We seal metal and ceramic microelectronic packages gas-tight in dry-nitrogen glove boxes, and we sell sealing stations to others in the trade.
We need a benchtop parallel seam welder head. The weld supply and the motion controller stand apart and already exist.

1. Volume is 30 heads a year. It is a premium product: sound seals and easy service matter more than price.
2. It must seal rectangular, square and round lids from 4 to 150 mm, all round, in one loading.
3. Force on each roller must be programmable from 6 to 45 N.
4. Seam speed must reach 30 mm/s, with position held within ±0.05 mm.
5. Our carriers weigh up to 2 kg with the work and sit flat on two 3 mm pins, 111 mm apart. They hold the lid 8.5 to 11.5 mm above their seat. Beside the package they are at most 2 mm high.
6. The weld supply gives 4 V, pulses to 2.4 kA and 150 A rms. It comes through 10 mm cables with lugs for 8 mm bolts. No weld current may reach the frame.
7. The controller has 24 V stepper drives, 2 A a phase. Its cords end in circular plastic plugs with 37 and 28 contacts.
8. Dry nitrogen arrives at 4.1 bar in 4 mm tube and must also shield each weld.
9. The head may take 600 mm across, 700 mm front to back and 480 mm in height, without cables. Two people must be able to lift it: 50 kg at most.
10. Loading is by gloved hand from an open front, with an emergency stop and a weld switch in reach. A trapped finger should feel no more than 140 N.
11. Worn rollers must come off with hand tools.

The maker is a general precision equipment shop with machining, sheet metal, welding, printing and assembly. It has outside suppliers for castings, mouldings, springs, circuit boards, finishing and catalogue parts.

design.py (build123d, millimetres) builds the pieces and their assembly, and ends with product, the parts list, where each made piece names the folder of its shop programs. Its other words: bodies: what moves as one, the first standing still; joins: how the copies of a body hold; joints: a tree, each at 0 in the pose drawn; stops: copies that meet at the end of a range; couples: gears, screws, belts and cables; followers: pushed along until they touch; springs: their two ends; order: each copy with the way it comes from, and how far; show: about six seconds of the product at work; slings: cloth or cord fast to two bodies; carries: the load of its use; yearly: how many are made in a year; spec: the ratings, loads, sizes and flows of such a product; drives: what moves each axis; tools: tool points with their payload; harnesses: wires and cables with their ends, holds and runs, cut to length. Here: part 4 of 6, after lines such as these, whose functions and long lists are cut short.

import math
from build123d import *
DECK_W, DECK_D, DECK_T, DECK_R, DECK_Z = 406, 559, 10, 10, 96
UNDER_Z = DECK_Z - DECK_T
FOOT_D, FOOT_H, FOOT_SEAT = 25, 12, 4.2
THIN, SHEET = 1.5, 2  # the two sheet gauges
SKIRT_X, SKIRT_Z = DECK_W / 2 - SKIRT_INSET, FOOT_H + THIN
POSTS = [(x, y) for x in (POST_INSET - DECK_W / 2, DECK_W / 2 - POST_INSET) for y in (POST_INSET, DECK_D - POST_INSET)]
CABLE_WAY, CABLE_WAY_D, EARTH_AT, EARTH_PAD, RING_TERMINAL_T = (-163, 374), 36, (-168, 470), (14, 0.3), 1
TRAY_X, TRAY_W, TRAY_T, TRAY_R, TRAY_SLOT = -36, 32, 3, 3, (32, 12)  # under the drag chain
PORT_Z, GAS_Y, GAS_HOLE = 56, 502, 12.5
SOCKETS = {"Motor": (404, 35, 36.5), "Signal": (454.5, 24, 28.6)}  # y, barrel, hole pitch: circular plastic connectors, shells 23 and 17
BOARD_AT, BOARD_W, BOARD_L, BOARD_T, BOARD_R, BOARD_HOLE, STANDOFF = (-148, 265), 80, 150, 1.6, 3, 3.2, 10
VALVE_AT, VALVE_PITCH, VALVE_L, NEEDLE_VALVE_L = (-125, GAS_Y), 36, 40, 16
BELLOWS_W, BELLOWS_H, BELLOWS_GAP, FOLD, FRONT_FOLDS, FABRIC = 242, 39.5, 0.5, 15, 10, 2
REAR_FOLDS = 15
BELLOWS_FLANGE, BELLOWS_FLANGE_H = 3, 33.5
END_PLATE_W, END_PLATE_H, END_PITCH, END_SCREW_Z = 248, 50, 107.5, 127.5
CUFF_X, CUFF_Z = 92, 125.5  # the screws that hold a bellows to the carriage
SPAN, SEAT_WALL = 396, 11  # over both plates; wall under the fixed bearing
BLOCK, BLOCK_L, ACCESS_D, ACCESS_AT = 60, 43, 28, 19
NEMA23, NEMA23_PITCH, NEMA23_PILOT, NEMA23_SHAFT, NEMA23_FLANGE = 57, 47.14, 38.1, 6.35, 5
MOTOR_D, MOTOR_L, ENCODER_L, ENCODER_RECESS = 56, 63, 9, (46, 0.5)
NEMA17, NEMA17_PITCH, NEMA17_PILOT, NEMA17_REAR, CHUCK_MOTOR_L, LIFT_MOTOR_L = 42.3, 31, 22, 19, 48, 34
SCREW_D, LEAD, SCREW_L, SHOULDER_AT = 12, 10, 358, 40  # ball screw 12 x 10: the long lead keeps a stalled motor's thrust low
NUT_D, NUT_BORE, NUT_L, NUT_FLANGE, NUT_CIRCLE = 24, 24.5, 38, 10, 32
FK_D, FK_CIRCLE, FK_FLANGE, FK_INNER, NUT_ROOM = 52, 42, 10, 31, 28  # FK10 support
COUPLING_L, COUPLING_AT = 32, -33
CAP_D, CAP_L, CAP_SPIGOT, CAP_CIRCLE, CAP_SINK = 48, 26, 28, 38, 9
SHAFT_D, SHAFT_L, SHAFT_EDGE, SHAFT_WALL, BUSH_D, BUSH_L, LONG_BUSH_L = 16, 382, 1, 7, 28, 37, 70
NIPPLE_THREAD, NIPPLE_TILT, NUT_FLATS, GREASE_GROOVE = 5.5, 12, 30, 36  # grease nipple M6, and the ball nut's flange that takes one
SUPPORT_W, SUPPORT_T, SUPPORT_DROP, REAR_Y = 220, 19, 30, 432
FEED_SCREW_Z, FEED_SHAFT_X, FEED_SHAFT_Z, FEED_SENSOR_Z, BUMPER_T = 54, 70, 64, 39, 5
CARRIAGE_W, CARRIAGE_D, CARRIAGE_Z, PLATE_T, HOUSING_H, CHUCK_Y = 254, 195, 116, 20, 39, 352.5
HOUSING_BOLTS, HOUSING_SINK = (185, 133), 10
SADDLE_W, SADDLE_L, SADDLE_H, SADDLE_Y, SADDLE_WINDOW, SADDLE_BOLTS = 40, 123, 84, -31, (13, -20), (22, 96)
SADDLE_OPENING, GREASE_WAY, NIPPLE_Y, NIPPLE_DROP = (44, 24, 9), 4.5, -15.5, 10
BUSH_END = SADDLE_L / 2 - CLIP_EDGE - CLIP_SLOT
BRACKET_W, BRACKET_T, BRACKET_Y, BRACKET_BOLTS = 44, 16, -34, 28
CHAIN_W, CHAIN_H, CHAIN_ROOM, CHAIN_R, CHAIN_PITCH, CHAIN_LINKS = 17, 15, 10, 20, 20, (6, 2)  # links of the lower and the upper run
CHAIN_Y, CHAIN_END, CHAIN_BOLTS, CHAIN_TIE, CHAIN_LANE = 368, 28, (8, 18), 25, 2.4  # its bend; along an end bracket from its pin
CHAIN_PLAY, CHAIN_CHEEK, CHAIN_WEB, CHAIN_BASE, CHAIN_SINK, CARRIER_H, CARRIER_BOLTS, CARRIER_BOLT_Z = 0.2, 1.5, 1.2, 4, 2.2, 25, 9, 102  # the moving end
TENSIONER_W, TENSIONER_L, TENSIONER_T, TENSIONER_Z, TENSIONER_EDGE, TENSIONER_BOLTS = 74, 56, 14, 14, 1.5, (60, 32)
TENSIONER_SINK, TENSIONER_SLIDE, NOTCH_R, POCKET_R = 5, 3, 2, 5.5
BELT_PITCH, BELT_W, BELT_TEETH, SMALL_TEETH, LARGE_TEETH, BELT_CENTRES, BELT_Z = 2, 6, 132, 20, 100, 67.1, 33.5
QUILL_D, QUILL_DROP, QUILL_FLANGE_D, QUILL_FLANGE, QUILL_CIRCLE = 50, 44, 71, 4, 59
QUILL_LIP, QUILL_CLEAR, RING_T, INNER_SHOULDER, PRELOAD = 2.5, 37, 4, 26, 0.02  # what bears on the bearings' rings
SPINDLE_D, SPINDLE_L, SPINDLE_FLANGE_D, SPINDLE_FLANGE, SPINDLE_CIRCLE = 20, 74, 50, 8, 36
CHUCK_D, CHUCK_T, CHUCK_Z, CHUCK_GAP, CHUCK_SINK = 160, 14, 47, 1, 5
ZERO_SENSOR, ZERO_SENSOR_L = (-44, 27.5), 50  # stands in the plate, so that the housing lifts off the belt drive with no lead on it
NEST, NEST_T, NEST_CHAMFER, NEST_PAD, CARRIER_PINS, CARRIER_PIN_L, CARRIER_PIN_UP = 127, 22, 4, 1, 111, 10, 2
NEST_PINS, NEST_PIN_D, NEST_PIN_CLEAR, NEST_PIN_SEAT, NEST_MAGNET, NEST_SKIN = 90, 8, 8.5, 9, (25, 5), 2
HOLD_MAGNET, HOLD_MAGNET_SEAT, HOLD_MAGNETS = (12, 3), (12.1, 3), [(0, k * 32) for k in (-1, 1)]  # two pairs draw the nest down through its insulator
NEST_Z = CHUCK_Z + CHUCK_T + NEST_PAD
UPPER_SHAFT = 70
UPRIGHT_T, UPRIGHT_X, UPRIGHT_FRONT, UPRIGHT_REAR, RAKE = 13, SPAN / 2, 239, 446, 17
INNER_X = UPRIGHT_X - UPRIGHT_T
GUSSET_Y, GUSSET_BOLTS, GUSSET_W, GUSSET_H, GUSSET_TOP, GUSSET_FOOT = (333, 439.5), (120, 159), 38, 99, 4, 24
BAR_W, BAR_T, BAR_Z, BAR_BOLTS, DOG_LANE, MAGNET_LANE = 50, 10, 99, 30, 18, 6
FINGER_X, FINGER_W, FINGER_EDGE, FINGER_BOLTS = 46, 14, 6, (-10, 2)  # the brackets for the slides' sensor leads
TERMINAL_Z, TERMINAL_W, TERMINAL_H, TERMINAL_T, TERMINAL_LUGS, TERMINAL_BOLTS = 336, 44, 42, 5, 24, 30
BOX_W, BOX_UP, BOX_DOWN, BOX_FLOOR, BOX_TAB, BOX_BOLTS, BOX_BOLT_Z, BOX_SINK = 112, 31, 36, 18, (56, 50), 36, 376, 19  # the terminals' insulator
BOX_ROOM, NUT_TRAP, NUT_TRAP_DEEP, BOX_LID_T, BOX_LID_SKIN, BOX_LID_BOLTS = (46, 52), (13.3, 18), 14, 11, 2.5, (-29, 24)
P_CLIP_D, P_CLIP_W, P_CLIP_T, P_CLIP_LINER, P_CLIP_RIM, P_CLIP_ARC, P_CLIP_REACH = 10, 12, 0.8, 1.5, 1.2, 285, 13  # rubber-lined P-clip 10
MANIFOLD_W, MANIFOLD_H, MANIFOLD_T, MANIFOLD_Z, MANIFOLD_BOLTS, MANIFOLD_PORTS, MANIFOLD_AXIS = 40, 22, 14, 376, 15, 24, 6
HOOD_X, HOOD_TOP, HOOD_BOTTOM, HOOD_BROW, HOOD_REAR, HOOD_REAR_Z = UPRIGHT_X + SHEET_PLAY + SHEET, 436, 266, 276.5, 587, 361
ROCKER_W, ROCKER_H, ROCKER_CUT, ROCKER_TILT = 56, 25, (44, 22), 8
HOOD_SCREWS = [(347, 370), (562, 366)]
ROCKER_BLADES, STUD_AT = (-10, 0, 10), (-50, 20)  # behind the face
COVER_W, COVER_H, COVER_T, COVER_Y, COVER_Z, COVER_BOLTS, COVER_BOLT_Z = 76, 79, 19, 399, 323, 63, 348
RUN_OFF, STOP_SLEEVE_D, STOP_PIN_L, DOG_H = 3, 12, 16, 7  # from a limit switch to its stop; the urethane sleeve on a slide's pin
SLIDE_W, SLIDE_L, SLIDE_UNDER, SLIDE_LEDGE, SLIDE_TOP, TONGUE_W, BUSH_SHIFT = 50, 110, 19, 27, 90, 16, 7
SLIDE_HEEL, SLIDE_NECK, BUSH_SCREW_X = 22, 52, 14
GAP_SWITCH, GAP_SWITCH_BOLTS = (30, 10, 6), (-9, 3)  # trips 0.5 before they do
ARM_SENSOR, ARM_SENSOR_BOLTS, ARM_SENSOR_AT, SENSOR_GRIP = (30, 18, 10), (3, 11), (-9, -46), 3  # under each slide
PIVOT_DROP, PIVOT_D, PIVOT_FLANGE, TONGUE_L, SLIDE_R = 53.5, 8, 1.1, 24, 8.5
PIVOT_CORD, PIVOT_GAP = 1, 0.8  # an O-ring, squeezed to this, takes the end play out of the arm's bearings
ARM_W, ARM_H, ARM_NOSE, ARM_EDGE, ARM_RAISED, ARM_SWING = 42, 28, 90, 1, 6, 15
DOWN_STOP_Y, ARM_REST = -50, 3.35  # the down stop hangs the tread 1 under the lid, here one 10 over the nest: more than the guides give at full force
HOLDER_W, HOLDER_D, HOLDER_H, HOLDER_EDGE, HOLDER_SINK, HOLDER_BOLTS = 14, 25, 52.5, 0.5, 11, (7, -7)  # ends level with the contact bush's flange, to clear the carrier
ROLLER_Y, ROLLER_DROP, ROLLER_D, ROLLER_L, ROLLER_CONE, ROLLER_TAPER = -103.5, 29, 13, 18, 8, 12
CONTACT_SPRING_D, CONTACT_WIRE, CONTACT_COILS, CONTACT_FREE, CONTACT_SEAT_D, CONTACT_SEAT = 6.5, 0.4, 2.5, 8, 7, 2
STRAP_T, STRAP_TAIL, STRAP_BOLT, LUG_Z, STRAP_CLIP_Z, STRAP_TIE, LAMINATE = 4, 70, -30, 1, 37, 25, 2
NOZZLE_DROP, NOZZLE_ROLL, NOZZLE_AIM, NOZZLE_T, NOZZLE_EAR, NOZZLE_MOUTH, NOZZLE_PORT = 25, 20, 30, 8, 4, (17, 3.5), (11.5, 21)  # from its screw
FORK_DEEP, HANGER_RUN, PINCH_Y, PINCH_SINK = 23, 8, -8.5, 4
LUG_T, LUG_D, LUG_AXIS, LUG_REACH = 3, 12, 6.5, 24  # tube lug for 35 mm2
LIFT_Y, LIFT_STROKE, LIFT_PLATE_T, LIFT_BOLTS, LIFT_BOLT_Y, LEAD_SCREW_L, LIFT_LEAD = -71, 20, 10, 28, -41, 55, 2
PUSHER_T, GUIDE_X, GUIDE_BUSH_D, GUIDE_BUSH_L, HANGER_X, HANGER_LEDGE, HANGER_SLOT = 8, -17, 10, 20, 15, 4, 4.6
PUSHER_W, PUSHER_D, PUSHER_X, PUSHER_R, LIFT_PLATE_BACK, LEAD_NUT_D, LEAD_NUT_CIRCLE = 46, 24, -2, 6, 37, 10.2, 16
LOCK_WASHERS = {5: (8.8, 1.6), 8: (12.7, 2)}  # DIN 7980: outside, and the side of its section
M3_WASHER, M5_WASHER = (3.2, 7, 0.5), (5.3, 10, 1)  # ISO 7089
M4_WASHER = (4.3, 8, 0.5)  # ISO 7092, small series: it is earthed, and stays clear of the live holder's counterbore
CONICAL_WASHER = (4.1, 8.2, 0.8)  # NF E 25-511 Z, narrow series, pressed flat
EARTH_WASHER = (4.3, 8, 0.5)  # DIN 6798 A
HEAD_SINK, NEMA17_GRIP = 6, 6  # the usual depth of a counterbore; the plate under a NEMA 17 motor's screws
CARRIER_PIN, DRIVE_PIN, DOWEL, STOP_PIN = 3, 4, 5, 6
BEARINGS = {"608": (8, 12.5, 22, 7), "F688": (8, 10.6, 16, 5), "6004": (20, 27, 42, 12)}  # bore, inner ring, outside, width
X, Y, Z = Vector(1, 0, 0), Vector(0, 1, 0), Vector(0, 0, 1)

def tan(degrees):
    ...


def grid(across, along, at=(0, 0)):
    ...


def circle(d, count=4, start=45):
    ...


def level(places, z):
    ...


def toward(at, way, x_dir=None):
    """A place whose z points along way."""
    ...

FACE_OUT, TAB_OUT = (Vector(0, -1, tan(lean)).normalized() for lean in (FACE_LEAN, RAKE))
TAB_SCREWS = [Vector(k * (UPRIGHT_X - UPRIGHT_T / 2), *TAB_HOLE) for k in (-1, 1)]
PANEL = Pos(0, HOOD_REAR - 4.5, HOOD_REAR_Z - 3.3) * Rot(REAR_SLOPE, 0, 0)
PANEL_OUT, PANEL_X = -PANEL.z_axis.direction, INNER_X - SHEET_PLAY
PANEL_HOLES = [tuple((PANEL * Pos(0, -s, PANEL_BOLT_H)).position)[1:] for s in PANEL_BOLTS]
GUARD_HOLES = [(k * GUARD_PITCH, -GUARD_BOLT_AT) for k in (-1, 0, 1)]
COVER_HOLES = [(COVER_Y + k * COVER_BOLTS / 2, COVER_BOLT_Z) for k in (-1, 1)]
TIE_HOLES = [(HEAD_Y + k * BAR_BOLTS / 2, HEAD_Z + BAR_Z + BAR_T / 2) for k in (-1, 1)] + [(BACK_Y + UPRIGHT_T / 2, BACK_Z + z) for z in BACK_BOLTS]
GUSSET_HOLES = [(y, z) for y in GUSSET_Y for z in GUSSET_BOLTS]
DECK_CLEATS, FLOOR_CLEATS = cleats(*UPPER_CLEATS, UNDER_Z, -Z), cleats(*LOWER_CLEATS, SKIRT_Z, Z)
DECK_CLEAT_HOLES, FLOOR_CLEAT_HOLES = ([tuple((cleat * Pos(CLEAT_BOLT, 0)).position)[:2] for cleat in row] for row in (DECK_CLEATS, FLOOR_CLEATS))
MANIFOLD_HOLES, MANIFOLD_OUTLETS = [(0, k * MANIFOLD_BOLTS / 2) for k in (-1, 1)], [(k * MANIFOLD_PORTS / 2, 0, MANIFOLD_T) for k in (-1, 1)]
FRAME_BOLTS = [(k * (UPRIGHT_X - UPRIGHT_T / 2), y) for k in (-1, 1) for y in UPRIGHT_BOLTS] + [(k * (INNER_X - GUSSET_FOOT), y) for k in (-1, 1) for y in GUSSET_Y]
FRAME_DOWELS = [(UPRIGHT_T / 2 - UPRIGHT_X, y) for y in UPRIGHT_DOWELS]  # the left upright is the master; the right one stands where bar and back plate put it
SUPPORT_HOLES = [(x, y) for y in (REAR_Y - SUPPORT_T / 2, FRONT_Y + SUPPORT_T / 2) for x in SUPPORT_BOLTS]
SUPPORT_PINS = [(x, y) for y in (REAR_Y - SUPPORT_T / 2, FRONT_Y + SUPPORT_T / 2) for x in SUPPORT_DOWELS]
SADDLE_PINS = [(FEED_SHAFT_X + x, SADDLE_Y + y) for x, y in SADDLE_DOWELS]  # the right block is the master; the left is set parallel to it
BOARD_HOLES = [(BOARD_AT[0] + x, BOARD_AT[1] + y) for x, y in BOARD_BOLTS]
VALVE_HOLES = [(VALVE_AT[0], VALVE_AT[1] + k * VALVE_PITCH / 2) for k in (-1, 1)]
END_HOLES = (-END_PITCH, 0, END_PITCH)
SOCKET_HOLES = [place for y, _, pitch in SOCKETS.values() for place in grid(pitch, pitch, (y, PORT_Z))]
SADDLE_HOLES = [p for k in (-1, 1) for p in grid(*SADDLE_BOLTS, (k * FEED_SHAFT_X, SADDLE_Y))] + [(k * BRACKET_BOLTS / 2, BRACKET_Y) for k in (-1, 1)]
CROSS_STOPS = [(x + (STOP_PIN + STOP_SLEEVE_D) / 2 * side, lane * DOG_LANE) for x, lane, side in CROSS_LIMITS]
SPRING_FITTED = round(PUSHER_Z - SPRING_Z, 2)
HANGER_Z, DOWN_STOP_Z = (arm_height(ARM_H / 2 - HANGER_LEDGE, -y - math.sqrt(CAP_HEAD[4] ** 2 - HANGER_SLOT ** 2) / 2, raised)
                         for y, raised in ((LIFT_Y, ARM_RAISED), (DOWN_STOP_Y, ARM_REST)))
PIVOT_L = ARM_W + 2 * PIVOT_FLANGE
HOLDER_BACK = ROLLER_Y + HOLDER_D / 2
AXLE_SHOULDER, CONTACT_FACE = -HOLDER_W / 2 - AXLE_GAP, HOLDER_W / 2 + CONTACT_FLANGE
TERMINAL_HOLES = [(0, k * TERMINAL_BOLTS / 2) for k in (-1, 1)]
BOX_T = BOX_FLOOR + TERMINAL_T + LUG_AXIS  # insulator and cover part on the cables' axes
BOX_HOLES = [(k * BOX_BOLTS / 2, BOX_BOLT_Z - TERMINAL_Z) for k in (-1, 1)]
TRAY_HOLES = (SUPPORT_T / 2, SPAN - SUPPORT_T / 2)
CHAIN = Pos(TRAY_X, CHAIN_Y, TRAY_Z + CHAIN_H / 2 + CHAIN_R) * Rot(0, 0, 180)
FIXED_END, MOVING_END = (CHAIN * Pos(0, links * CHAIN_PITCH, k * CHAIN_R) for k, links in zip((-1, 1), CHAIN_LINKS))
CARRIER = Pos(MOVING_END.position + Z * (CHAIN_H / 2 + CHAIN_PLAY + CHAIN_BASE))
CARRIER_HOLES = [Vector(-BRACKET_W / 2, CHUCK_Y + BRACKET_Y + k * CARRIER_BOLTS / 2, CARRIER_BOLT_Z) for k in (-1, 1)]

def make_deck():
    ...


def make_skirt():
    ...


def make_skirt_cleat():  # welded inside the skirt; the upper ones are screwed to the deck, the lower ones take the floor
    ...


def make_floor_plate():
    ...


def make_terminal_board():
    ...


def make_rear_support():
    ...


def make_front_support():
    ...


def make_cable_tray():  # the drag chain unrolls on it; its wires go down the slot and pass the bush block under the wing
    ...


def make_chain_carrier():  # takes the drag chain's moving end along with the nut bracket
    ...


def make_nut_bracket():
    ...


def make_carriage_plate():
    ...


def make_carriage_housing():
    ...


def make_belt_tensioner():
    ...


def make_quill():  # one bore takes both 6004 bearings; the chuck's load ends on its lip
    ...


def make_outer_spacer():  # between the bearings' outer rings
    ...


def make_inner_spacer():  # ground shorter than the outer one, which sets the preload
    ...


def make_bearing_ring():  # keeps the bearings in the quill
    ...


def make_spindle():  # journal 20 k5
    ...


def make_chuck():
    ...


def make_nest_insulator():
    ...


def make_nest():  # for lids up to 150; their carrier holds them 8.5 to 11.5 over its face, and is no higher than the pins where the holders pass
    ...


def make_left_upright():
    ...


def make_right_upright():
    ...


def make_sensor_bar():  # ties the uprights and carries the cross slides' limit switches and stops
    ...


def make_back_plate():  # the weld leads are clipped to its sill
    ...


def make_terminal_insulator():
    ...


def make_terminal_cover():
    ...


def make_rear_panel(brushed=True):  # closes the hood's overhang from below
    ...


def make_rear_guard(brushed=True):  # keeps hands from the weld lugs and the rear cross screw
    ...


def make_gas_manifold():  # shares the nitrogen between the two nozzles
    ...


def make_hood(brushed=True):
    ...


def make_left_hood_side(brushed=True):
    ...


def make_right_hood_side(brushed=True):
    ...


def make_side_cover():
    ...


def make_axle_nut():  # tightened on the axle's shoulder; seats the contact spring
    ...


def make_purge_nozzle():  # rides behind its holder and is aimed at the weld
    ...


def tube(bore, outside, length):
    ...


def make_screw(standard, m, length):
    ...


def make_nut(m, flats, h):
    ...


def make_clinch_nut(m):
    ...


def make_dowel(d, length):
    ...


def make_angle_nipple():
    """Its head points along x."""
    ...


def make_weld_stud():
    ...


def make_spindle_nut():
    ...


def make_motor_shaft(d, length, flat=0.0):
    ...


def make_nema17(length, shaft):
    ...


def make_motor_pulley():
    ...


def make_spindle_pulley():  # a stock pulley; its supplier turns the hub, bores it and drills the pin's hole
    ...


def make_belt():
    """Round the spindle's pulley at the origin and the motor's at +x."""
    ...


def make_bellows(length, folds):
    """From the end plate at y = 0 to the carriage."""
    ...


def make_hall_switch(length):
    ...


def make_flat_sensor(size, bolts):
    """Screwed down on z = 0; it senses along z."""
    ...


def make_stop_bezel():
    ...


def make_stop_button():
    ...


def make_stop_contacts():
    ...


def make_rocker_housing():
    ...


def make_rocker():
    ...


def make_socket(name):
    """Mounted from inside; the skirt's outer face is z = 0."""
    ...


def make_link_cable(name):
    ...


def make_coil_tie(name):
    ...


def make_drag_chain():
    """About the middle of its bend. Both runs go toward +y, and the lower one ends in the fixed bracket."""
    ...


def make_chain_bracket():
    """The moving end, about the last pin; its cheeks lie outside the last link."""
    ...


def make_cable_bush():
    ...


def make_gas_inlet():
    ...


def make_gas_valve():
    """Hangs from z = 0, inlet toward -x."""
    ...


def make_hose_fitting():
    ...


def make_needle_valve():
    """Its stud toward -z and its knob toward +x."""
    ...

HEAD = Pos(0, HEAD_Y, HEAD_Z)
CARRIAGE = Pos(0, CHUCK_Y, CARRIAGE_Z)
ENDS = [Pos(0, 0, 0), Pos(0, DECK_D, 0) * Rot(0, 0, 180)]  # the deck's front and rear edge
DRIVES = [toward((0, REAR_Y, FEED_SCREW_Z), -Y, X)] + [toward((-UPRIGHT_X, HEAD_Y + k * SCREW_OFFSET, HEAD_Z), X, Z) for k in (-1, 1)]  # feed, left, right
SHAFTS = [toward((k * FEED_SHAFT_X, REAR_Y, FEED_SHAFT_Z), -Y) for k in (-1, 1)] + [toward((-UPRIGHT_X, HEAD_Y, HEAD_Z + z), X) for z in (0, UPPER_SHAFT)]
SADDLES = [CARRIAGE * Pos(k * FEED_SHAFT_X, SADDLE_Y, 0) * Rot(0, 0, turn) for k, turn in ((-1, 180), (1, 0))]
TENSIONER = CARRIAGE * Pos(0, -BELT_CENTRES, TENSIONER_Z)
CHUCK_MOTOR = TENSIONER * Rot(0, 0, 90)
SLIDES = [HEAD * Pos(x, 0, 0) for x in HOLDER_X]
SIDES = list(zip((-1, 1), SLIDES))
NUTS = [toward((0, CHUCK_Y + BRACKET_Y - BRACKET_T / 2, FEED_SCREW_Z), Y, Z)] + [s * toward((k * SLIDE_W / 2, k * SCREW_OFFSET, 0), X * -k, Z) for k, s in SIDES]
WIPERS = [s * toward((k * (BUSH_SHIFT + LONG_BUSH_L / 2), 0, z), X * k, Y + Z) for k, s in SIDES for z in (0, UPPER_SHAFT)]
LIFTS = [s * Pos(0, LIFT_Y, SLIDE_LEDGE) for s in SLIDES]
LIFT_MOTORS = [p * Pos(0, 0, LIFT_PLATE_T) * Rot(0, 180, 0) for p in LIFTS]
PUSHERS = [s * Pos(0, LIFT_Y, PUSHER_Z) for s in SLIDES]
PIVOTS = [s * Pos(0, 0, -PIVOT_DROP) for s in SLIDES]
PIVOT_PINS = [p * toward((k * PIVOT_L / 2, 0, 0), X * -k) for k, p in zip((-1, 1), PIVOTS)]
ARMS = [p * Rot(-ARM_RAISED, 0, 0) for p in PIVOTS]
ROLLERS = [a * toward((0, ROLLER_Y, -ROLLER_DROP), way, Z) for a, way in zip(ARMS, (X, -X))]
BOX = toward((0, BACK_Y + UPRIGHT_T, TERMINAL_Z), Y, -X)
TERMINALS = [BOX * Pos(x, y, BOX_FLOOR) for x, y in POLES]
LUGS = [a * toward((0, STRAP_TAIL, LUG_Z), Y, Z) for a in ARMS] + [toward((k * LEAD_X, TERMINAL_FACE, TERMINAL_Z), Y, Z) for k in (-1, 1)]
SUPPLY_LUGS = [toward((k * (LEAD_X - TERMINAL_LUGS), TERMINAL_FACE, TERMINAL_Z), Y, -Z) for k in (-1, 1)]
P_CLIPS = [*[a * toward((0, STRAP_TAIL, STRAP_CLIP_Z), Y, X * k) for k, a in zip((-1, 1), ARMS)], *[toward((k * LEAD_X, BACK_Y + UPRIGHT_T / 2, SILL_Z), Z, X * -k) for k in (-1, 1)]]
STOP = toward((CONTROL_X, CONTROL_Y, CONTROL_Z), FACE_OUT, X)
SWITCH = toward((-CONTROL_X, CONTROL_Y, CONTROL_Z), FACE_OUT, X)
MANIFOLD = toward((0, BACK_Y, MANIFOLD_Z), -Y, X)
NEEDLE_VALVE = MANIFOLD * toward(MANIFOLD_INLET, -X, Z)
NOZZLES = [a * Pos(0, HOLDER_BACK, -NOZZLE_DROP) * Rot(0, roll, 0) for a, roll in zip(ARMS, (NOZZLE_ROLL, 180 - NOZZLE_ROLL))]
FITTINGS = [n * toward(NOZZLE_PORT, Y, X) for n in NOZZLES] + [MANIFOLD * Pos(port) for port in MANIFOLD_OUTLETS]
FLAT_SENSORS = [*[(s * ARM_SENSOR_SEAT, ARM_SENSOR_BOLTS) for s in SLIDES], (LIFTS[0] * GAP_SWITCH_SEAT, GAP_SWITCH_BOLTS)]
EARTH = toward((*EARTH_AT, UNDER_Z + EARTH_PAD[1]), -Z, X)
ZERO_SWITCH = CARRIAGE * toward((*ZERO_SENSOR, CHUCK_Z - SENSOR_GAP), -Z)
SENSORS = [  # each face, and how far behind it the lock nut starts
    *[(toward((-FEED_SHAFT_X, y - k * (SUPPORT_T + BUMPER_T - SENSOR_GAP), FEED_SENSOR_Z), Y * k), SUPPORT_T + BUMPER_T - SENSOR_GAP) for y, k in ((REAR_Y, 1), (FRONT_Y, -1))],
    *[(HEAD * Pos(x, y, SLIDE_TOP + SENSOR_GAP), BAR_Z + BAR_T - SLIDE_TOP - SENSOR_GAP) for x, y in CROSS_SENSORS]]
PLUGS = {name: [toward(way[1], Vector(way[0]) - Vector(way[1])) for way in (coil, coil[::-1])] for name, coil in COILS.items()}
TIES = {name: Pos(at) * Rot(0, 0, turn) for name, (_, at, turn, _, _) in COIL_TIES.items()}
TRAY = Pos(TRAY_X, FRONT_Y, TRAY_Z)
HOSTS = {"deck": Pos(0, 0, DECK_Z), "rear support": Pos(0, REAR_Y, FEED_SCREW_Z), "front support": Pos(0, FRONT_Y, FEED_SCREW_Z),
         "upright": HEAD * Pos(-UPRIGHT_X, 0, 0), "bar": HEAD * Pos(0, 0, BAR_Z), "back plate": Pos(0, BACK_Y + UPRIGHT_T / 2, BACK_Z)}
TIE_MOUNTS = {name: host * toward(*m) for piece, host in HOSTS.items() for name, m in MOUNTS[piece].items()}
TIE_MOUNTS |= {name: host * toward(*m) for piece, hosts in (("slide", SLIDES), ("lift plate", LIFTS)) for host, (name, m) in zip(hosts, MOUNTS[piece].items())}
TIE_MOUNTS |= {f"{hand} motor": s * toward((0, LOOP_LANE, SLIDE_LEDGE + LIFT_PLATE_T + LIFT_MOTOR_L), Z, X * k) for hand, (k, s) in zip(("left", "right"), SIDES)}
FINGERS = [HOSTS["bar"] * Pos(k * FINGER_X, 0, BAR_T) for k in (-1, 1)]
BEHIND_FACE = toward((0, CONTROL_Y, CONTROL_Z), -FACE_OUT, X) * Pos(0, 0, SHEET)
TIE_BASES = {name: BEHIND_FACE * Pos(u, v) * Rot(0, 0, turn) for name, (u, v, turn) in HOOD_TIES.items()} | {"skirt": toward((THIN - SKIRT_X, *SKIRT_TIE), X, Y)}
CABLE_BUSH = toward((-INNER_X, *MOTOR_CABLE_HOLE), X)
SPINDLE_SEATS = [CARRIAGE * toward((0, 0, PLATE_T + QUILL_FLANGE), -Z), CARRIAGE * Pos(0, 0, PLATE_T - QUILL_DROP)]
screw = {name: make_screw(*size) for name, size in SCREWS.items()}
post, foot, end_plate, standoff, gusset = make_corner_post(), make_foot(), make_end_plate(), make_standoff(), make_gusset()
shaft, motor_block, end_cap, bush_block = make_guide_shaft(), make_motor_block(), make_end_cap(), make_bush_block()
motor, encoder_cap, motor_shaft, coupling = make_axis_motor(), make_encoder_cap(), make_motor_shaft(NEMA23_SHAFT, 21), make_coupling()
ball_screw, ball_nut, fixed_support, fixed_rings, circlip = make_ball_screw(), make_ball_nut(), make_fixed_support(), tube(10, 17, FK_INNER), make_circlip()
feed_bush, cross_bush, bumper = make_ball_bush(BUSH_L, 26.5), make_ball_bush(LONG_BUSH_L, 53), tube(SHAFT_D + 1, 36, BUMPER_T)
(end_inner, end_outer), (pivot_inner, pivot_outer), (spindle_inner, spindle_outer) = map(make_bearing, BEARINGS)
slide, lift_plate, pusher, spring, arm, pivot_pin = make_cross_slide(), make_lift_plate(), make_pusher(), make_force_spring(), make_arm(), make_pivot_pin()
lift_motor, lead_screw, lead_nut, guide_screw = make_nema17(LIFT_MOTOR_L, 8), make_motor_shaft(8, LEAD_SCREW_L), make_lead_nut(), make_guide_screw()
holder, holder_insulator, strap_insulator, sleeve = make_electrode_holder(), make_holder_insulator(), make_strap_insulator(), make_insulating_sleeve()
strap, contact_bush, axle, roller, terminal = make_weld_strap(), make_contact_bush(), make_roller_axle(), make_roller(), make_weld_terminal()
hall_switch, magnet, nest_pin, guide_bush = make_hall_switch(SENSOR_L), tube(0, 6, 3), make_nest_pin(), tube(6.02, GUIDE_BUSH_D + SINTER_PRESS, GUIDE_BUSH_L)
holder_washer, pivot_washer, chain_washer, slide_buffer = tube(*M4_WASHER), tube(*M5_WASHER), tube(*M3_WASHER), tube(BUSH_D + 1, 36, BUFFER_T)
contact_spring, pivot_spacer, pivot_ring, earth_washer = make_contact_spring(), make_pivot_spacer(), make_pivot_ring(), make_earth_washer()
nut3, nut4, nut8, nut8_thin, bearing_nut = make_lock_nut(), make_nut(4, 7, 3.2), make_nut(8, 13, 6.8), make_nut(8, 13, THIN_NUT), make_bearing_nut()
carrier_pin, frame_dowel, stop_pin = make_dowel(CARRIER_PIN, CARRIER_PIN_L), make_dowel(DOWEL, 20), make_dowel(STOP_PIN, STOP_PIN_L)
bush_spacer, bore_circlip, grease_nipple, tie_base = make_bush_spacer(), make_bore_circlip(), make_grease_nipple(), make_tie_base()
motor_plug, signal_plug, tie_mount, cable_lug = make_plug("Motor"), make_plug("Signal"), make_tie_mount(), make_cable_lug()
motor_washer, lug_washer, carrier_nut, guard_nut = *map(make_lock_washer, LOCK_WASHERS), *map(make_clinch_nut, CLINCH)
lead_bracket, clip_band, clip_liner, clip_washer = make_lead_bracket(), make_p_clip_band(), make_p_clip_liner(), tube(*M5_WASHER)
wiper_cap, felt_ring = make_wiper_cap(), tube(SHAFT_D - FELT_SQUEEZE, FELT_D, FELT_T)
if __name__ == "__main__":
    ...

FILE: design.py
    cleat, floor_nut, hold_magnet, stop_sleeve = make_skirt_cleat(), make_clinch_nut(4), tube(0, *HOLD_MAGNET), tube(STOP_PIN, STOP_SLEEVE_D, DOG_H)
    axle_nut, conical_washer, nozzle, hose_fitting = make_axle_nut(), tube(*CONICAL_WASHER), make_purge_nozzle(), make_hose_fitting()
    arm_sensor = make_flat_sensor(ARM_SENSOR, ARM_SENSOR_BOLTS)
    flipped = Rot(180, 0, 0)
    motor_bolts = [d * Pos(u, v, -BLOCK_L - NEMA23_FLANGE) * flipped for d in DRIVES for u, v in grid(NEMA23_PITCH, NEMA23_PITCH)]
    chain_seats = [Pos(0, -y, 0) * p for p in (FIXED_END * Pos(0, 0, -CHAIN_ROOM / 2), CARRIER * Pos(0, 0, CHAIN_SINK - CHAIN_BASE) * flipped) for y in CHAIN_BOLTS]
    feed_axis, feed_flag = FEED_SHAFT_Z - CARRIAGE_Z, FEED_SENSOR_Z - CARRIAGE_Z
    sleeves = [toward((0, ROLLER_Y - HOLDER_D / 2 + HOLDER_SINK, z), -Y) for z in HOLDER_BOLTS] + [Pos(0, STRAP_BOLT, ARM_H / 2 - HEAD_SINK)]
    holder_seats = [a * p * Pos(0, 0, LAMINATE) for a in ARMS for p in sleeves[:2]]
    lug_seats = [lug * Pos(0, 0, LUG_T) for lug in LUGS] + SUPPLY_LUGS
    clip_seats = [p * Pos(P_CLIP_REACH, 0, 2 * P_CLIP_T) for p in P_CLIPS]
    skirt_seats = [Pos(at) * flipped for at in level(DECK_CLEAT_HOLES, UNDER_Z - SHEET) + level(FLOOR_CLEAT_HOLES, FOOT_H)]
    panel_seats = [toward((k * (PANEL_X - THIN), y, z), X * -k) for k in (-1, 1) for y, z in PANEL_HOLES]
    guard_seats = [PANEL * Pos(x, y, -THIN) * flipped for x, y in GUARD_HOLES]
    bonded = Pos(0, 0, EARTH_WASHER[2])  # over a serrated washer, which bites through the coat

    assembly = Compound(children=[
        Pos(0, 0, DECK_Z) * make_deck(),  # Deck-1
        Pos(0, DECK_D / 2, SKIRT_Z) * make_skirt(),  # Skirt-1
        Pos(0, DECK_D / 2, FOOT_H) * make_floor_plate(),  # Floor plate-1
        *[p * cleat for p in DECK_CLEATS + FLOOR_CLEATS],  # Skirt cleat
        *[Pos(x, y, SKIRT_Z + SHEET) * floor_nut for x, y in FLOOR_CLEAT_HOLES],  # Floor nut
        *[p * earth_washer for p in skirt_seats + panel_seats + guard_seats],  # Bonding washer
        *[p * bonded * screw["Skirt screw"] for p in skirt_seats],  # Skirt screw
        *[Pos(x, y, SKIRT_Z) * post for x, y in POSTS],  # Corner post
        *[Pos(x, y, DECK_Z) * screw["Corner screw"] for x, y in POSTS],  # Corner screw
        *[Pos(x, y, FOOT_H) * foot for x, y in POSTS],  # Foot
        *[Pos(x, y, FOOT_H - FOOT_SEAT) * flipped * screw["Foot screw"] for x, y in POSTS],  # Foot screw
        toward((-SKIRT_X, SOCKETS["Motor"][0], PORT_Z), -X, Y) * make_socket("Motor"),  # Motor socket-1
        toward((-SKIRT_X, SOCKETS["Signal"][0], PORT_Z), -X, Y) * make_socket("Signal"),  # Signal socket-1
        *[toward((-SKIRT_X, y, z), -X) * screw["Socket screw"] for y, z in SOCKET_HOLES],  # Socket screw
        *[toward((THIN + 3 - SKIRT_X, y, z), X) * nut3 for y, z in SOCKET_HOLES],  # Socket nut
        toward((-SKIRT_X, GAS_Y, PORT_Z), -X) * make_gas_inlet(),  # Gas inlet-1
        toward((THIN - SKIRT_X, GAS_Y, PORT_Z), X) * make_nut(12, 17, 4),  # Gas inlet nut-1
        Pos(*VALVE_AT, UNDER_Z) * make_gas_valve(),  # Gas valve-1
        *[Pos(x, y, UNDER_Z - 2) * flipped * screw["Valve screw"] for x, y in VALVE_HOLES],  # Valve screw
        *[Pos(x, y, UNDER_Z) * flipped * standoff for x, y in BOARD_HOLES],  # Standoff
        Pos(*BOARD_AT, UNDER_Z - STANDOFF) * flipped * make_terminal_board(),  # Terminal board-1
        *[Pos(x, y, UNDER_Z - STANDOFF - BOARD_T) * flipped * screw["Board screw"] for x, y in BOARD_HOLES],  # Board screw
        EARTH * earth_washer,  # Earth washer-1
        EARTH * bonded * Pos(0, 0, RING_TERMINAL_T) * screw["Earth screw"],  # Earth screw-1
        TRAY * make_cable_tray(),  # Cable tray-1
        *[TRAY * Pos(0, y, -TRAY_T) * flipped * screw["Tray screw"] for y in TRAY_HOLES],  # Tray screw
        *[p * tie_base for p in TIE_BASES.values()],  # Tie base
        *[m * tie_mount for m in TIE_MOUNTS.values()],  # Tie mount
        *[m * Pos(0, 0, 2) * screw["Mount screw"] for m in TIE_MOUNTS.values()],  # Mount screw

        ENDS[0] * Pos(0, 0, DECK_Z + BELLOWS_GAP) * make_bellows(CHUCK_Y - CARRIAGE_D / 2, FRONT_FOLDS),  # Front bellows-1
        ENDS[1] * Pos(0, 0, DECK_Z + BELLOWS_GAP) * make_bellows(DECK_D - CHUCK_Y - CARRIAGE_D / 2, REAR_FOLDS),  # Rear bellows-1
        *[e * toward((0, 0, UNDER_Z), -Y, X) * end_plate for e in ENDS],  # End plate
        *[e * toward((x, -SHEET, DECK_Z - DECK_T / 2), -Y) * screw["End plate screw"] for e in ENDS for x in END_HOLES],  # End plate screw
        *[e * toward((x, -SHEET, END_SCREW_Z), -Y) * screw["Bellows screw"] for e in ENDS for x in END_HOLES],  # Bellows screw
        *[toward((x, CHUCK_Y + k * (CARRIAGE_D / 2 + BELLOWS_FLANGE), CUFF_Z), Y * k) * screw["Cuff screw"] for k in (-1, 1) for x in (-CUFF_X, CUFF_X)],  # Cuff screw

        *[d * motor_block for d in DRIVES],  # Motor block
        *[d * Pos(0, 0, -BLOCK_L) * motor for d in DRIVES],  # Axis motor
        *[d * Pos(0, 0, -BLOCK_L) * motor_shaft for d in DRIVES],  # Axis motor shaft
        *[d * Pos(0, 0, -BLOCK_L - MOTOR_L) * encoder_cap for d in DRIVES],  # Encoder cap
        *[p * motor_washer for p in motor_bolts],  # Motor washer
        *[p * Pos(0, 0, LOCK_WASHERS[5][1]) * screw["Motor screw"] for p in motor_bolts],  # Motor screw
        *[d * Pos(0, 0, COUPLING_AT) * coupling for d in DRIVES],  # Coupling
        *[d * Pos(0, 0, SEAT_WALL) * fixed_support for d in DRIVES],  # Fixed support
        *[d * Pos(0, 0, SHOULDER_AT - FK_INNER) * fixed_rings for d in DRIVES],  # Fixed support inner
        *[d * Pos(u, v, SEAT_WALL + FK_FLANGE) * screw["Bearing screw"] for d in DRIVES for u, v in circle(FK_CIRCLE)],  # Bearing screw
        *[d * Pos(0, 0, SHOULDER_AT - FK_INNER) * flipped * bearing_nut for d in DRIVES],  # Bearing nut
        *[d * Pos(0, 0, SHOULDER_AT) * ball_screw for d in DRIVES],  # Ball screw
        *[n * ball_nut for n in NUTS],  # Ball nut
        NUTS[0] * toward((0, NUT_FLATS / 2, -NUT_FLANGE / 2), Y, X * tan(NIPPLE_TILT) - Z) * make_angle_nipple(),  # Angle nipple-1
        *[n * toward((0, NUT_FLATS / 2, -NUT_FLANGE / 2), Y, X) * grease_nipple for n in NUTS[1:]],  # Grease nipple
        *[n * Pos(u, v, -NUT_FLANGE) * flipped * screw["Ball nut screw"] for n in NUTS for u, v in circle(NUT_CIRCLE)],  # Ball nut screw
        *[d * Pos(0, 0, SHOULDER_AT + SCREW_L) * end_inner for d in DRIVES],  # End bearing inner
        *[d * Pos(0, 0, SHOULDER_AT + SCREW_L) * end_outer for d in DRIVES],  # End bearing outer
        *[d * Pos(0, 0, SHOULDER_AT + SCREW_L + BEARINGS["608"][3]) * circlip for d in DRIVES],  # Circlip
        *[d * Pos(0, 0, SPAN) * end_cap for d in DRIVES],  # End cap
        *[d * Pos(u, v, SPAN + CAP_L - CAP_SINK) * screw["Cap screw"] for d in DRIVES for u, v in circle(CAP_CIRCLE, 3, 0)],  # Cap screw
        *[s * Pos(0, 0, SHAFT_WALL) * shaft for s in SHAFTS],  # Guide shaft
        *[s * flipped * screw["Shaft screw"] for s in SHAFTS],  # Shaft screw
        *[s * hall_switch for s, _ in SENSORS],  # Hall switch
        *[s * Pos(0, 0, behind) * nut8_thin for s, behind in SENSORS],  # Switch nut
        ZERO_SWITCH * make_hall_switch(ZERO_SENSOR_L),  # Zero switch-1
        CARRIAGE * Pos(*ZERO_SENSOR, PLATE_T) * nut8_thin,  # Switch nut-7

        HOSTS["rear support"] * make_rear_support(),  # Rear support-1
        HOSTS["front support"] * make_front_support(),  # Front support-1
        *[Pos(x, y, DECK_Z - HEAD_SINK) * screw["Support screw"] for x, y in SUPPORT_HOLES],  # Support screw
        *[s * Pos(0, 0, z) * bumper for z in (SUPPORT_T, SPAN - SUPPORT_T - BUMPER_T) for s in SHAFTS[:2]],  # Bumper
        *[s * bush_block for s in SADDLES],  # Bush block
        *[s * toward((0, k * BUSH_END, feed_axis), Y * -k) * feed_bush for s in SADDLES for k in (-1, 1)],  # Feed bush
        *[s * toward((0, k * BUSH_END, feed_axis), Y * k) * bore_circlip for s in SADDLES for k in (-1, 1)],  # Bore circlip
        *[s * toward((0, 0, feed_axis), Y, X) * bush_spacer for s in SADDLES],  # Bush spacer
        *[s * toward((SADDLE_W / 2, NIPPLE_Y, -NIPPLE_DROP), X) * grease_nipple for s in SADDLES],  # Grease nipple
        *[SADDLES[0] * toward((0, k * SADDLE_L / 2, feed_flag), Y * -k) * magnet for k in (-1, 1)],  # Magnet
        CARRIAGE * Pos(0, BRACKET_Y, 0) * make_nut_bracket(),  # Nut bracket-1
        CARRIER * make_chain_carrier(),  # Chain carrier-1
        *[CARRIER * Pos(0, -y, SHEET) * carrier_nut for y in CHAIN_BOLTS],  # Carrier nut
        *[toward(hole - X * SHEET, -X) * screw["Carrier screw"] for hole in CARRIER_HOLES],  # Carrier screw
        CHAIN * make_drag_chain(),  # Drag chain-1
        MOVING_END * make_chain_bracket(),  # Chain bracket-1
        *[p * chain_washer for p in chain_seats],  # Chain washer
        *[p * Pos(0, 0, M3_WASHER[2]) * screw["Chain screw"] for p in chain_seats],  # Chain screw
        *[CARRIAGE * Pos(x, y, PLATE_T - HEAD_SINK) * screw["Saddle screw"] for x, y in SADDLE_HOLES],  # Saddle screw

        CARRIAGE * make_carriage_plate(),  # Carriage plate-1
        CARRIAGE * Pos(0, 0, PLATE_T) * make_carriage_housing(),  # Carriage housing-1
        *[CARRIAGE * Pos(x, y, PLATE_T + HOUSING_H - HOUSING_SINK) * screw["Housing screw"] for x, y in grid(*HOUSING_BOLTS)],  # Housing screw
        TENSIONER * make_belt_tensioner(),  # Belt tensioner-1
        *[TENSIONER * Pos(x, y, TENSIONER_T - TENSIONER_SINK) * screw["Tensioner screw"] for x, y in grid(*TENSIONER_BOLTS)],  # Tensioner screw
        CHUCK_MOTOR * make_nema17(CHUCK_MOTOR_L, 5),  # Chuck motor-1
        TENSIONER * make_motor_shaft(5, 24, 0.5),  # Chuck motor shaft-1
        *[TENSIONER * Pos(x, y, NEMA17_GRIP) * screw["Small motor screw"] for x, y in grid(NEMA17_PITCH, NEMA17_PITCH)],  # Small motor screw
        CARRIAGE * Pos(0, -BELT_CENTRES, BELT_Z) * make_motor_pulley(),  # Motor pulley-1
        CARRIAGE * toward((7, -BELT_CENTRES, BELT_Z - 8), X) * make_screw("ISO4026", 3, 5),  # Pulley set screw-1
        CARRIAGE * Pos(0, 0, BELT_Z) * Rot(0, 0, -90) * make_belt(),  # Belt-1
        CARRIAGE * Pos(0, 0, BELT_Z) * make_spindle_pulley(),  # Spindle pulley-1
        CARRIAGE * Pos(0, 0, PLATE_T) * make_quill(),  # Quill-1
        CARRIAGE * Pos(0, 0, PLATE_T + QUILL_FLANGE) * make_bearing_ring(),  # Bearing ring-1
        *[CARRIAGE * Pos(x, y, PLATE_T + QUILL_FLANGE + RING_T) * screw["Quill screw"] for x, y in circle(QUILL_CIRCLE, 4, 0)],  # Quill screw
        *[s * spindle_inner for s in SPINDLE_SEATS],  # Spindle bearing inner
        *[s * spindle_outer for s in SPINDLE_SEATS],  # Spindle bearing outer
        SPINDLE_SEATS[1] * Pos(0, 0, BEARINGS["6004"][3]) * make_inner_spacer(),  # Inner spacer-1
        SPINDLE_SEATS[1] * Pos(0, 0, BEARINGS["6004"][3]) * make_outer_spacer(),  # Outer spacer-1
        CARRIAGE * Pos(0, 0, CHUCK_Z - SPINDLE_FLANGE) * make_spindle(),  # Spindle-1
        CARRIAGE * Pos(SPINDLE_CIRCLE / 2, 0, CHUCK_Z) * flipped * make_dowel(DRIVE_PIN, 16),  # Drive pin-1
        CARRIAGE * Pos(0, 0, PLATE_T - QUILL_DROP) * flipped * make_spindle_nut(),  # Spindle nut-1
        CARRIAGE * Pos(0, 0, CHUCK_Z) * make_chuck(),  # Chuck-1
        *[CARRIAGE * Pos(x, y, CHUCK_Z + CHUCK_T - CHUCK_SINK) * screw["Chuck screw"] for x, y in circle(SPINDLE_CIRCLE)],  # Chuck screw
        CARRIAGE * Pos(*ZERO_SENSOR, CHUCK_Z) * magnet,  # Magnet-3
        CARRIAGE * Pos(0, 0, CHUCK_Z + CHUCK_T) * make_nest_insulator(),  # Nest insulator-1
        *[CARRIAGE * Pos(k * NEST_PINS / 2, 0, CHUCK_Z + CHUCK_T - NEST_PIN_SEAT) * nest_pin for k in (-1, 1)],  # Nest pin
        CARRIAGE * Pos(0, 0, NEST_Z) * make_nest(),  # Nest-1
        *[CARRIAGE * Pos(0, k * CARRIER_PINS / 2, NEST_Z + NEST_T + CARRIER_PIN_UP - CARRIER_PIN_L) * carrier_pin for k in (-1, 1)],  # Carrier pin
        CARRIAGE * Pos(0, 0, NEST_Z + NEST_T - NEST_SKIN) * flipped * tube(0, *NEST_MAGNET),  # Nest magnet-1
        *[CARRIAGE * toward((x, y, z), way) * hold_magnet for z, way in ((CHUCK_Z + CHUCK_T, -Z), (NEST_Z, Z)) for x, y in HOLD_MAGNETS],  # Hold magnet

        HEAD * Pos(-UPRIGHT_X, 0, 0) * make_left_upright(),  # Left upright-1
        HEAD * Pos(UPRIGHT_X, 0, 0) * make_right_upright(),  # Right upright-1
        *[Pos(k * INNER_X, y, DECK_Z) * Rot(0, 0, turn) * gusset for k, turn in ((-1, 0), (1, 180)) for y in GUSSET_Y],  # Gusset
        *[toward((k * (UPRIGHT_X - HEAD_SINK), y, z), X * k) * screw["Gusset screw"] for k in (-1, 1) for y, z in GUSSET_HOLES],  # Gusset screw
        *[Pos(x, y, UNDER_Z) * flipped * screw["Upright screw"] for x, y in FRAME_BOLTS],  # Upright screw
        *[Pos(x, y, UNDER_Z) * frame_dowel for x, y in FRAME_DOWELS],  # Frame dowel
        *[Pos(x, y, DECK_Z) * flipped * frame_dowel for x, y in SUPPORT_PINS],  # Frame dowel
        *[CARRIAGE * Pos(x, y, -10) * frame_dowel for x, y in SADDLE_PINS],  # Frame dowel
        HEAD * Pos(0, 0, BAR_Z) * make_sensor_bar(),  # Sensor bar-1
        *[HEAD * Pos(x, y, BAR_Z + BAR_T) * flipped * stop_pin for x, y in CROSS_STOPS],  # Stop pin
        *[p * lead_bracket for p in FINGERS],  # Lead bracket
        *[p * Pos(0, y, SHEET) * screw["Bracket screw"] for p in FINGERS for y in FINGER_BOLTS],  # Bracket screw
        HOSTS["back plate"] * make_back_plate(),  # Back plate-1
        *[toward((k * (UPRIGHT_X - HEAD_SINK), y, z), X * k) * screw["Tie screw"] for k in (-1, 1) for y, z in TIE_HOLES],  # Tie screw
        BOX * make_terminal_insulator(),  # Terminal insulator-1
        *[BOX * Pos(x, y, BOX_T - BOX_SINK) * screw["Insulator screw"] for x, y in BOX_HOLES],  # Insulator screw
        *[t * terminal for t in TERMINALS],  # Weld terminal
        *[t * Pos(x, y, TERMINAL_T) * screw["Terminal screw"] for t in TERMINALS for x, y in TERMINAL_HOLES],  # Terminal screw
        BOX * Pos(0, 0, BOX_T) * make_terminal_cover(),  # Terminal cover-1
        *[BOX * Pos(0, y, BOX_T + BOX_LID_T - HEAD_SINK) * screw["Terminal cover screw"] for y in BOX_LID_BOLTS],  # Terminal cover screw
        *[p * clip_band for p in P_CLIPS],  # P-clip band
        *[p * clip_liner for p in P_CLIPS],  # P-clip liner
        *[p * clip_washer for p in clip_seats],  # Clip washer
        *[p * Pos(0, 0, M5_WASHER[2]) * screw["Clip screw"] for p in clip_seats],  # Clip screw
        *[lug * cable_lug for lug in LUGS],  # Cable lug
        *[p * lug_washer for p in lug_seats],  # Lug washer
        *[p * Pos(0, 0, LOCK_WASHERS[8][1]) * screw["Lug screw"] for p in lug_seats],  # Lug screw
        *[lug * Pos(0, 0, -t) * flipped * nut8 for lugs, t in ((LUGS[:2], STRAP_T), (LUGS[2:] + SUPPLY_LUGS, TERMINAL_T)) for lug in lugs],  # Lug nut
        PANEL * make_rear_panel(),  # Rear panel-1
        *[p * bonded * screw["Panel screw"] for p in panel_seats],  # Panel screw
        *[PANEL * Pos(x, y, THIN) * guard_nut for x, y in GUARD_HOLES],  # Guard nut
        make_rear_guard(),  # Rear guard-1
        *[p * bonded * screw["Guard screw"] for p in guard_seats],  # Guard screw
        CABLE_BUSH * make_cable_bush(),  # Cable bush-1
        MANIFOLD * make_gas_manifold(),  # Gas manifold-1

        *[MANIFOLD * Pos(x, y, MANIFOLD_T) * screw["Manifold screw"] for x, y in MANIFOLD_HOLES],  # Manifold screw
        *[p * hose_fitting for p in FITTINGS],  # Hose fitting
        NEEDLE_VALVE * make_needle_valve(),  # Needle valve-1

        *[s * slide for s in SLIDES],  # Cross slide
        *[s * toward((k * BUSH_SHIFT - LONG_BUSH_L / 2, 0, z), X) * cross_bush for k, s in SIDES for z in (0, UPPER_SHAFT)],  # Cross bush
        *[p * wiper_cap for p in WIPERS],  # Wiper cap
        *[p * felt_ring for p in WIPERS],  # Felt ring
        *[SLIDES[0] * toward((SLIDE_W / 2, 0, z), X) * slide_buffer for z in (0, UPPER_SHAFT)],  # Slide buffer
        *[s * p * screw["Bush set screw"] for s in SLIDES for p in (toward((BUSH_SCREW_X, 0, -BUSH_D / 2 - 6), -Z), toward((0, BUSH_D / 2 + 6, UPPER_SHAFT), Y))],  # Bush set screw
        *[s * Pos(0, k * DOG_LANE, SLIDE_TOP + DOG_H - STOP_PIN_L) * stop_pin for k, s in SIDES],  # Stop pin
        *[s * Pos(0, k * DOG_LANE, SLIDE_TOP) * stop_sleeve for k, s in SIDES],  # Stop sleeve
        *[s * Pos(0, k * MAGNET_LANE, SLIDE_TOP) * flipped * magnet for k, s in SIDES],  # Magnet
        *[p * lift_plate for p in LIFTS],  # Lift plate
        *[s * Pos(k * LIFT_BOLTS / 2, LIFT_BOLT_Y, SLIDE_LEDGE + LIFT_PLATE_T) * screw["Lift plate screw"] for s in SLIDES for k in (-1, 1)],  # Lift plate screw
        *[p * lift_motor for p in LIFT_MOTORS],  # Lift motor
        *[p * Pos(0, 0, LIFT_PLATE_T) * flipped * lead_screw for p in LIFTS],  # Lead screw
        *[p * Pos(x, y, LIFT_PLATE_T - NEMA17_GRIP) * flipped * screw["Small motor screw"] for p in LIFTS for x, y in grid(NEMA17_PITCH, NEMA17_PITCH)],  # Small motor screw
        *[p * Pos(GUIDE_X, 0, 0) * flipped * guide_screw for p in LIFTS],  # Guide screw
        *[p * pusher for p in PUSHERS],  # Pusher
        *[p * Pos(GUIDE_X, 0, 0) * guide_bush for p in PUSHERS],  # Guide bush
        *[p * Pos(0, 0, PUSHER_T) * lead_nut for p in PUSHERS],  # Lead nut
        *[p * Pos(x, y, PUSHER_T + 3.5) * screw["Lead nut screw"] for p in PUSHERS for x, y in circle(LEAD_NUT_CIRCLE)],  # Lead nut screw
        *[p * Pos(0, 0, -SPRING_FITTED) * spring for p in PUSHERS],  # Force spring
        *[s * Pos(HANGER_X, LIFT_Y, HANGER_Z) * flipped * screw["Lift stop screw"] for s in SLIDES],  # Lift stop screw
        *[p * Pos(HANGER_X, 0, 0) * flipped * nut4 for p in PUSHERS],  # Lift stop nut
        *[s * Pos(HANGER_X, DOWN_STOP_Y, DOWN_STOP_Z) * flipped * screw["Down stop screw"] for s in SLIDES],  # Down stop screw
        *[s * Pos(HANGER_X, DOWN_STOP_Y, -SLIDE_UNDER) * flipped * nut4 for s in SLIDES],  # Down stop nut
        *[p * arm_sensor for p, _ in FLAT_SENSORS[:2]],  # Arm sensor
        FLAT_SENSORS[2][0] * make_flat_sensor(GAP_SWITCH, GAP_SWITCH_BOLTS),  # Gap switch-1
        *[p * Pos(u, 0, SENSOR_GRIP) * screw["Sensor screw"] for p, bolts in FLAT_SENSORS for u in bolts],  # Sensor screw
        *[p * pivot_pin for p in PIVOT_PINS],  # Pivot pin
        *[p * Pos(0, 0, PIVOT_L + PIVOT_GAP / 2) * pivot_ring for p in PIVOT_PINS],  # Pivot ring
        *[p * Pos(0, 0, PIVOT_L + PIVOT_GAP) * pivot_washer for p in PIVOT_PINS],  # Pivot washer
        *[p * Pos(0, 0, PIVOT_L + PIVOT_GAP + M5_WASHER[2]) * screw["Pivot screw"] for p in PIVOT_PINS],  # Pivot screw
        *[p * toward((0, PIVOT_D / 2 + 6, 0), Y) * screw["Pivot set screw"] for p in PIVOTS],  # Pivot set screw
        *[p * toward((k * PIVOT_L / 2, 0, 0), X * -k) * pivot_inner for p in PIVOTS for k in (-1, 1)],  # Pivot bearing inner
        *[p * toward((k * PIVOT_L / 2, 0, 0), X * -k) * pivot_outer for p in PIVOTS for k in (-1, 1)],  # Pivot bearing outer
        *[p * toward((k * (PIVOT_L / 2 - BEARINGS["F688"][3]), 0, 0), X * -k) * pivot_spacer for p in PIVOTS for k in (-1, 1)],  # Pivot spacer
        *[a * arm for a in ARMS],  # Arm
        *[a * Pos(0, ROLLER_Y, -ROLLER_DROP) * holder for a in ARMS],  # Electrode holder
        *[a * toward((0, HOLDER_BACK + STRAP_T, 0), Y, X) * holder_insulator for a in ARMS],  # Holder insulator
        *[a * Pos(0, STRAP_BOLT, -ARM_H / 2 - LAMINATE) * strap_insulator for a in ARMS],  # Strap insulator
        *[a * p * sleeve for a in ARMS for p in sleeves],  # Insulating sleeve
        *[p * holder_washer for p in holder_seats],  # Holder washer
        *[p * Pos(0, 0, M4_WASHER[2]) * conical_washer for p in holder_seats],  # Conical washer
        *[p * Pos(0, 0, M4_WASHER[2] + CONICAL_WASHER[2]) * screw["Holder screw"] for p in holder_seats],  # Holder screw
        *[a * sleeves[2] * Pos(0, 0, LAMINATE) * screw["Strap screw"] for a in ARMS],  # Strap screw
        *[a * strap for a in ARMS],  # Weld strap
        *[a * Pos(0, ROLLER_Y + PINCH_Y, ARM_H / 2 - HOLDER_H + PINCH_SINK) * flipped * screw["Pinch screw"] for a in ARMS],  # Pinch screw
        *[r * contact_bush for r in ROLLERS],  # Contact bush
        *[r * axle for r in ROLLERS],  # Roller axle
        *[r * Pos(0, 0, CONTACT_SEAT - HOLDER_W / 2) * flipped * contact_spring for r in ROLLERS],  # Contact spring
        *[r * Pos(0, 0, AXLE_SHOULDER) * flipped * axle_nut for r in ROLLERS],  # Axle nut
        *[r * Pos(0, 0, CONTACT_FACE) * roller for r in ROLLERS],  # Roller
        *[n * nozzle for n in NOZZLES],  # Purge nozzle
        *[n * toward((0, NOZZLE_EAR), Y) * screw["Nozzle screw"] for n in NOZZLES],  # Nozzle screw

        HEAD * make_hood(),  # Hood-1
        HEAD * Pos(SHEET - HOOD_X, 0, 0) * make_left_hood_side(),  # Left hood side-1
        HEAD * Pos(HOOD_X - SHEET, 0, 0) * make_right_hood_side(),  # Right hood side-1
        *[toward((k * HOOD_X, y, z), X * k) * screw["Hood screw"] for k, places in ((-1, HOOD_SCREWS), (1, HOOD_SCREWS + COVER_HOLES)) for y, z in places],  # Hood screw
        *[toward(at, TAB_OUT) * screw["Tab screw"] for at in TAB_SCREWS],  # Tab screw
        toward((-HOOD_X, COVER_Y, COVER_Z), -X, -Y) * make_side_cover(),  # Side cover-1
        *[toward((HEAD_SINK - COVER_T - HOOD_X, y, z), -X) * screw["Cover screw"] for y, z in COVER_HOLES],  # Cover screw
        STOP * make_stop_bezel(),  # Stop bezel-1
        STOP * make_stop_button(),  # Stop button-1
        STOP * make_stop_contacts(),  # Stop contacts-1
        SWITCH * make_rocker_housing(),  # Weld switch-1
        SWITCH * Rot(0, ROCKER_TILT, 0) * make_rocker(),  # Weld switch rocker-1
        BEHIND_FACE * Pos(*STUD_AT, 0) * make_weld_stud(),  # Earth stud-1
        BEHIND_FACE * Pos(*STUD_AT, 2) * earth_washer,  # Earth washer-2
        BEHIND_FACE * Pos(*STUD_AT, 2 + EARTH_WASHER[2]) * nut4,  # Earth nut-1

        make_link_cable("Motor"),  # Motor link cable-1
        make_link_cable("Signal"),  # Signal link cable-1
        *[p * motor_plug for p in PLUGS["Motor"]],  # Motor plug
        *[p * signal_plug for p in PLUGS["Signal"]],  # Signal plug
        TIES["Front"] * make_coil_tie("Front"),  # Front coil tie-1
        TIES["Rear"] * make_coil_tie("Rear"),  # Rear coil tie-1
        TIES["Small front"] * make_coil_tie("Small front"),  # Small front coil tie-1
        TIES["Small rear"] * make_coil_tie("Small rear"),  # Small rear coil tie-1
        TIES["Boot"] * make_coil_tie("Boot"),  # Boot coil tie-1
    ])


# ---------------------------------------------------------------- the product
ALU, SHEET_ALU, LAMINATE_G10, CONTACT_COPPER = "aluminium 6061-T6", "aluminium 5052-H32", "G10 laminate", "copper CuCr1Zr"
BLACK, POWDER, GOLD, BRIGHT = "black anodised", "black paint", "gold anodised", "aluminium"
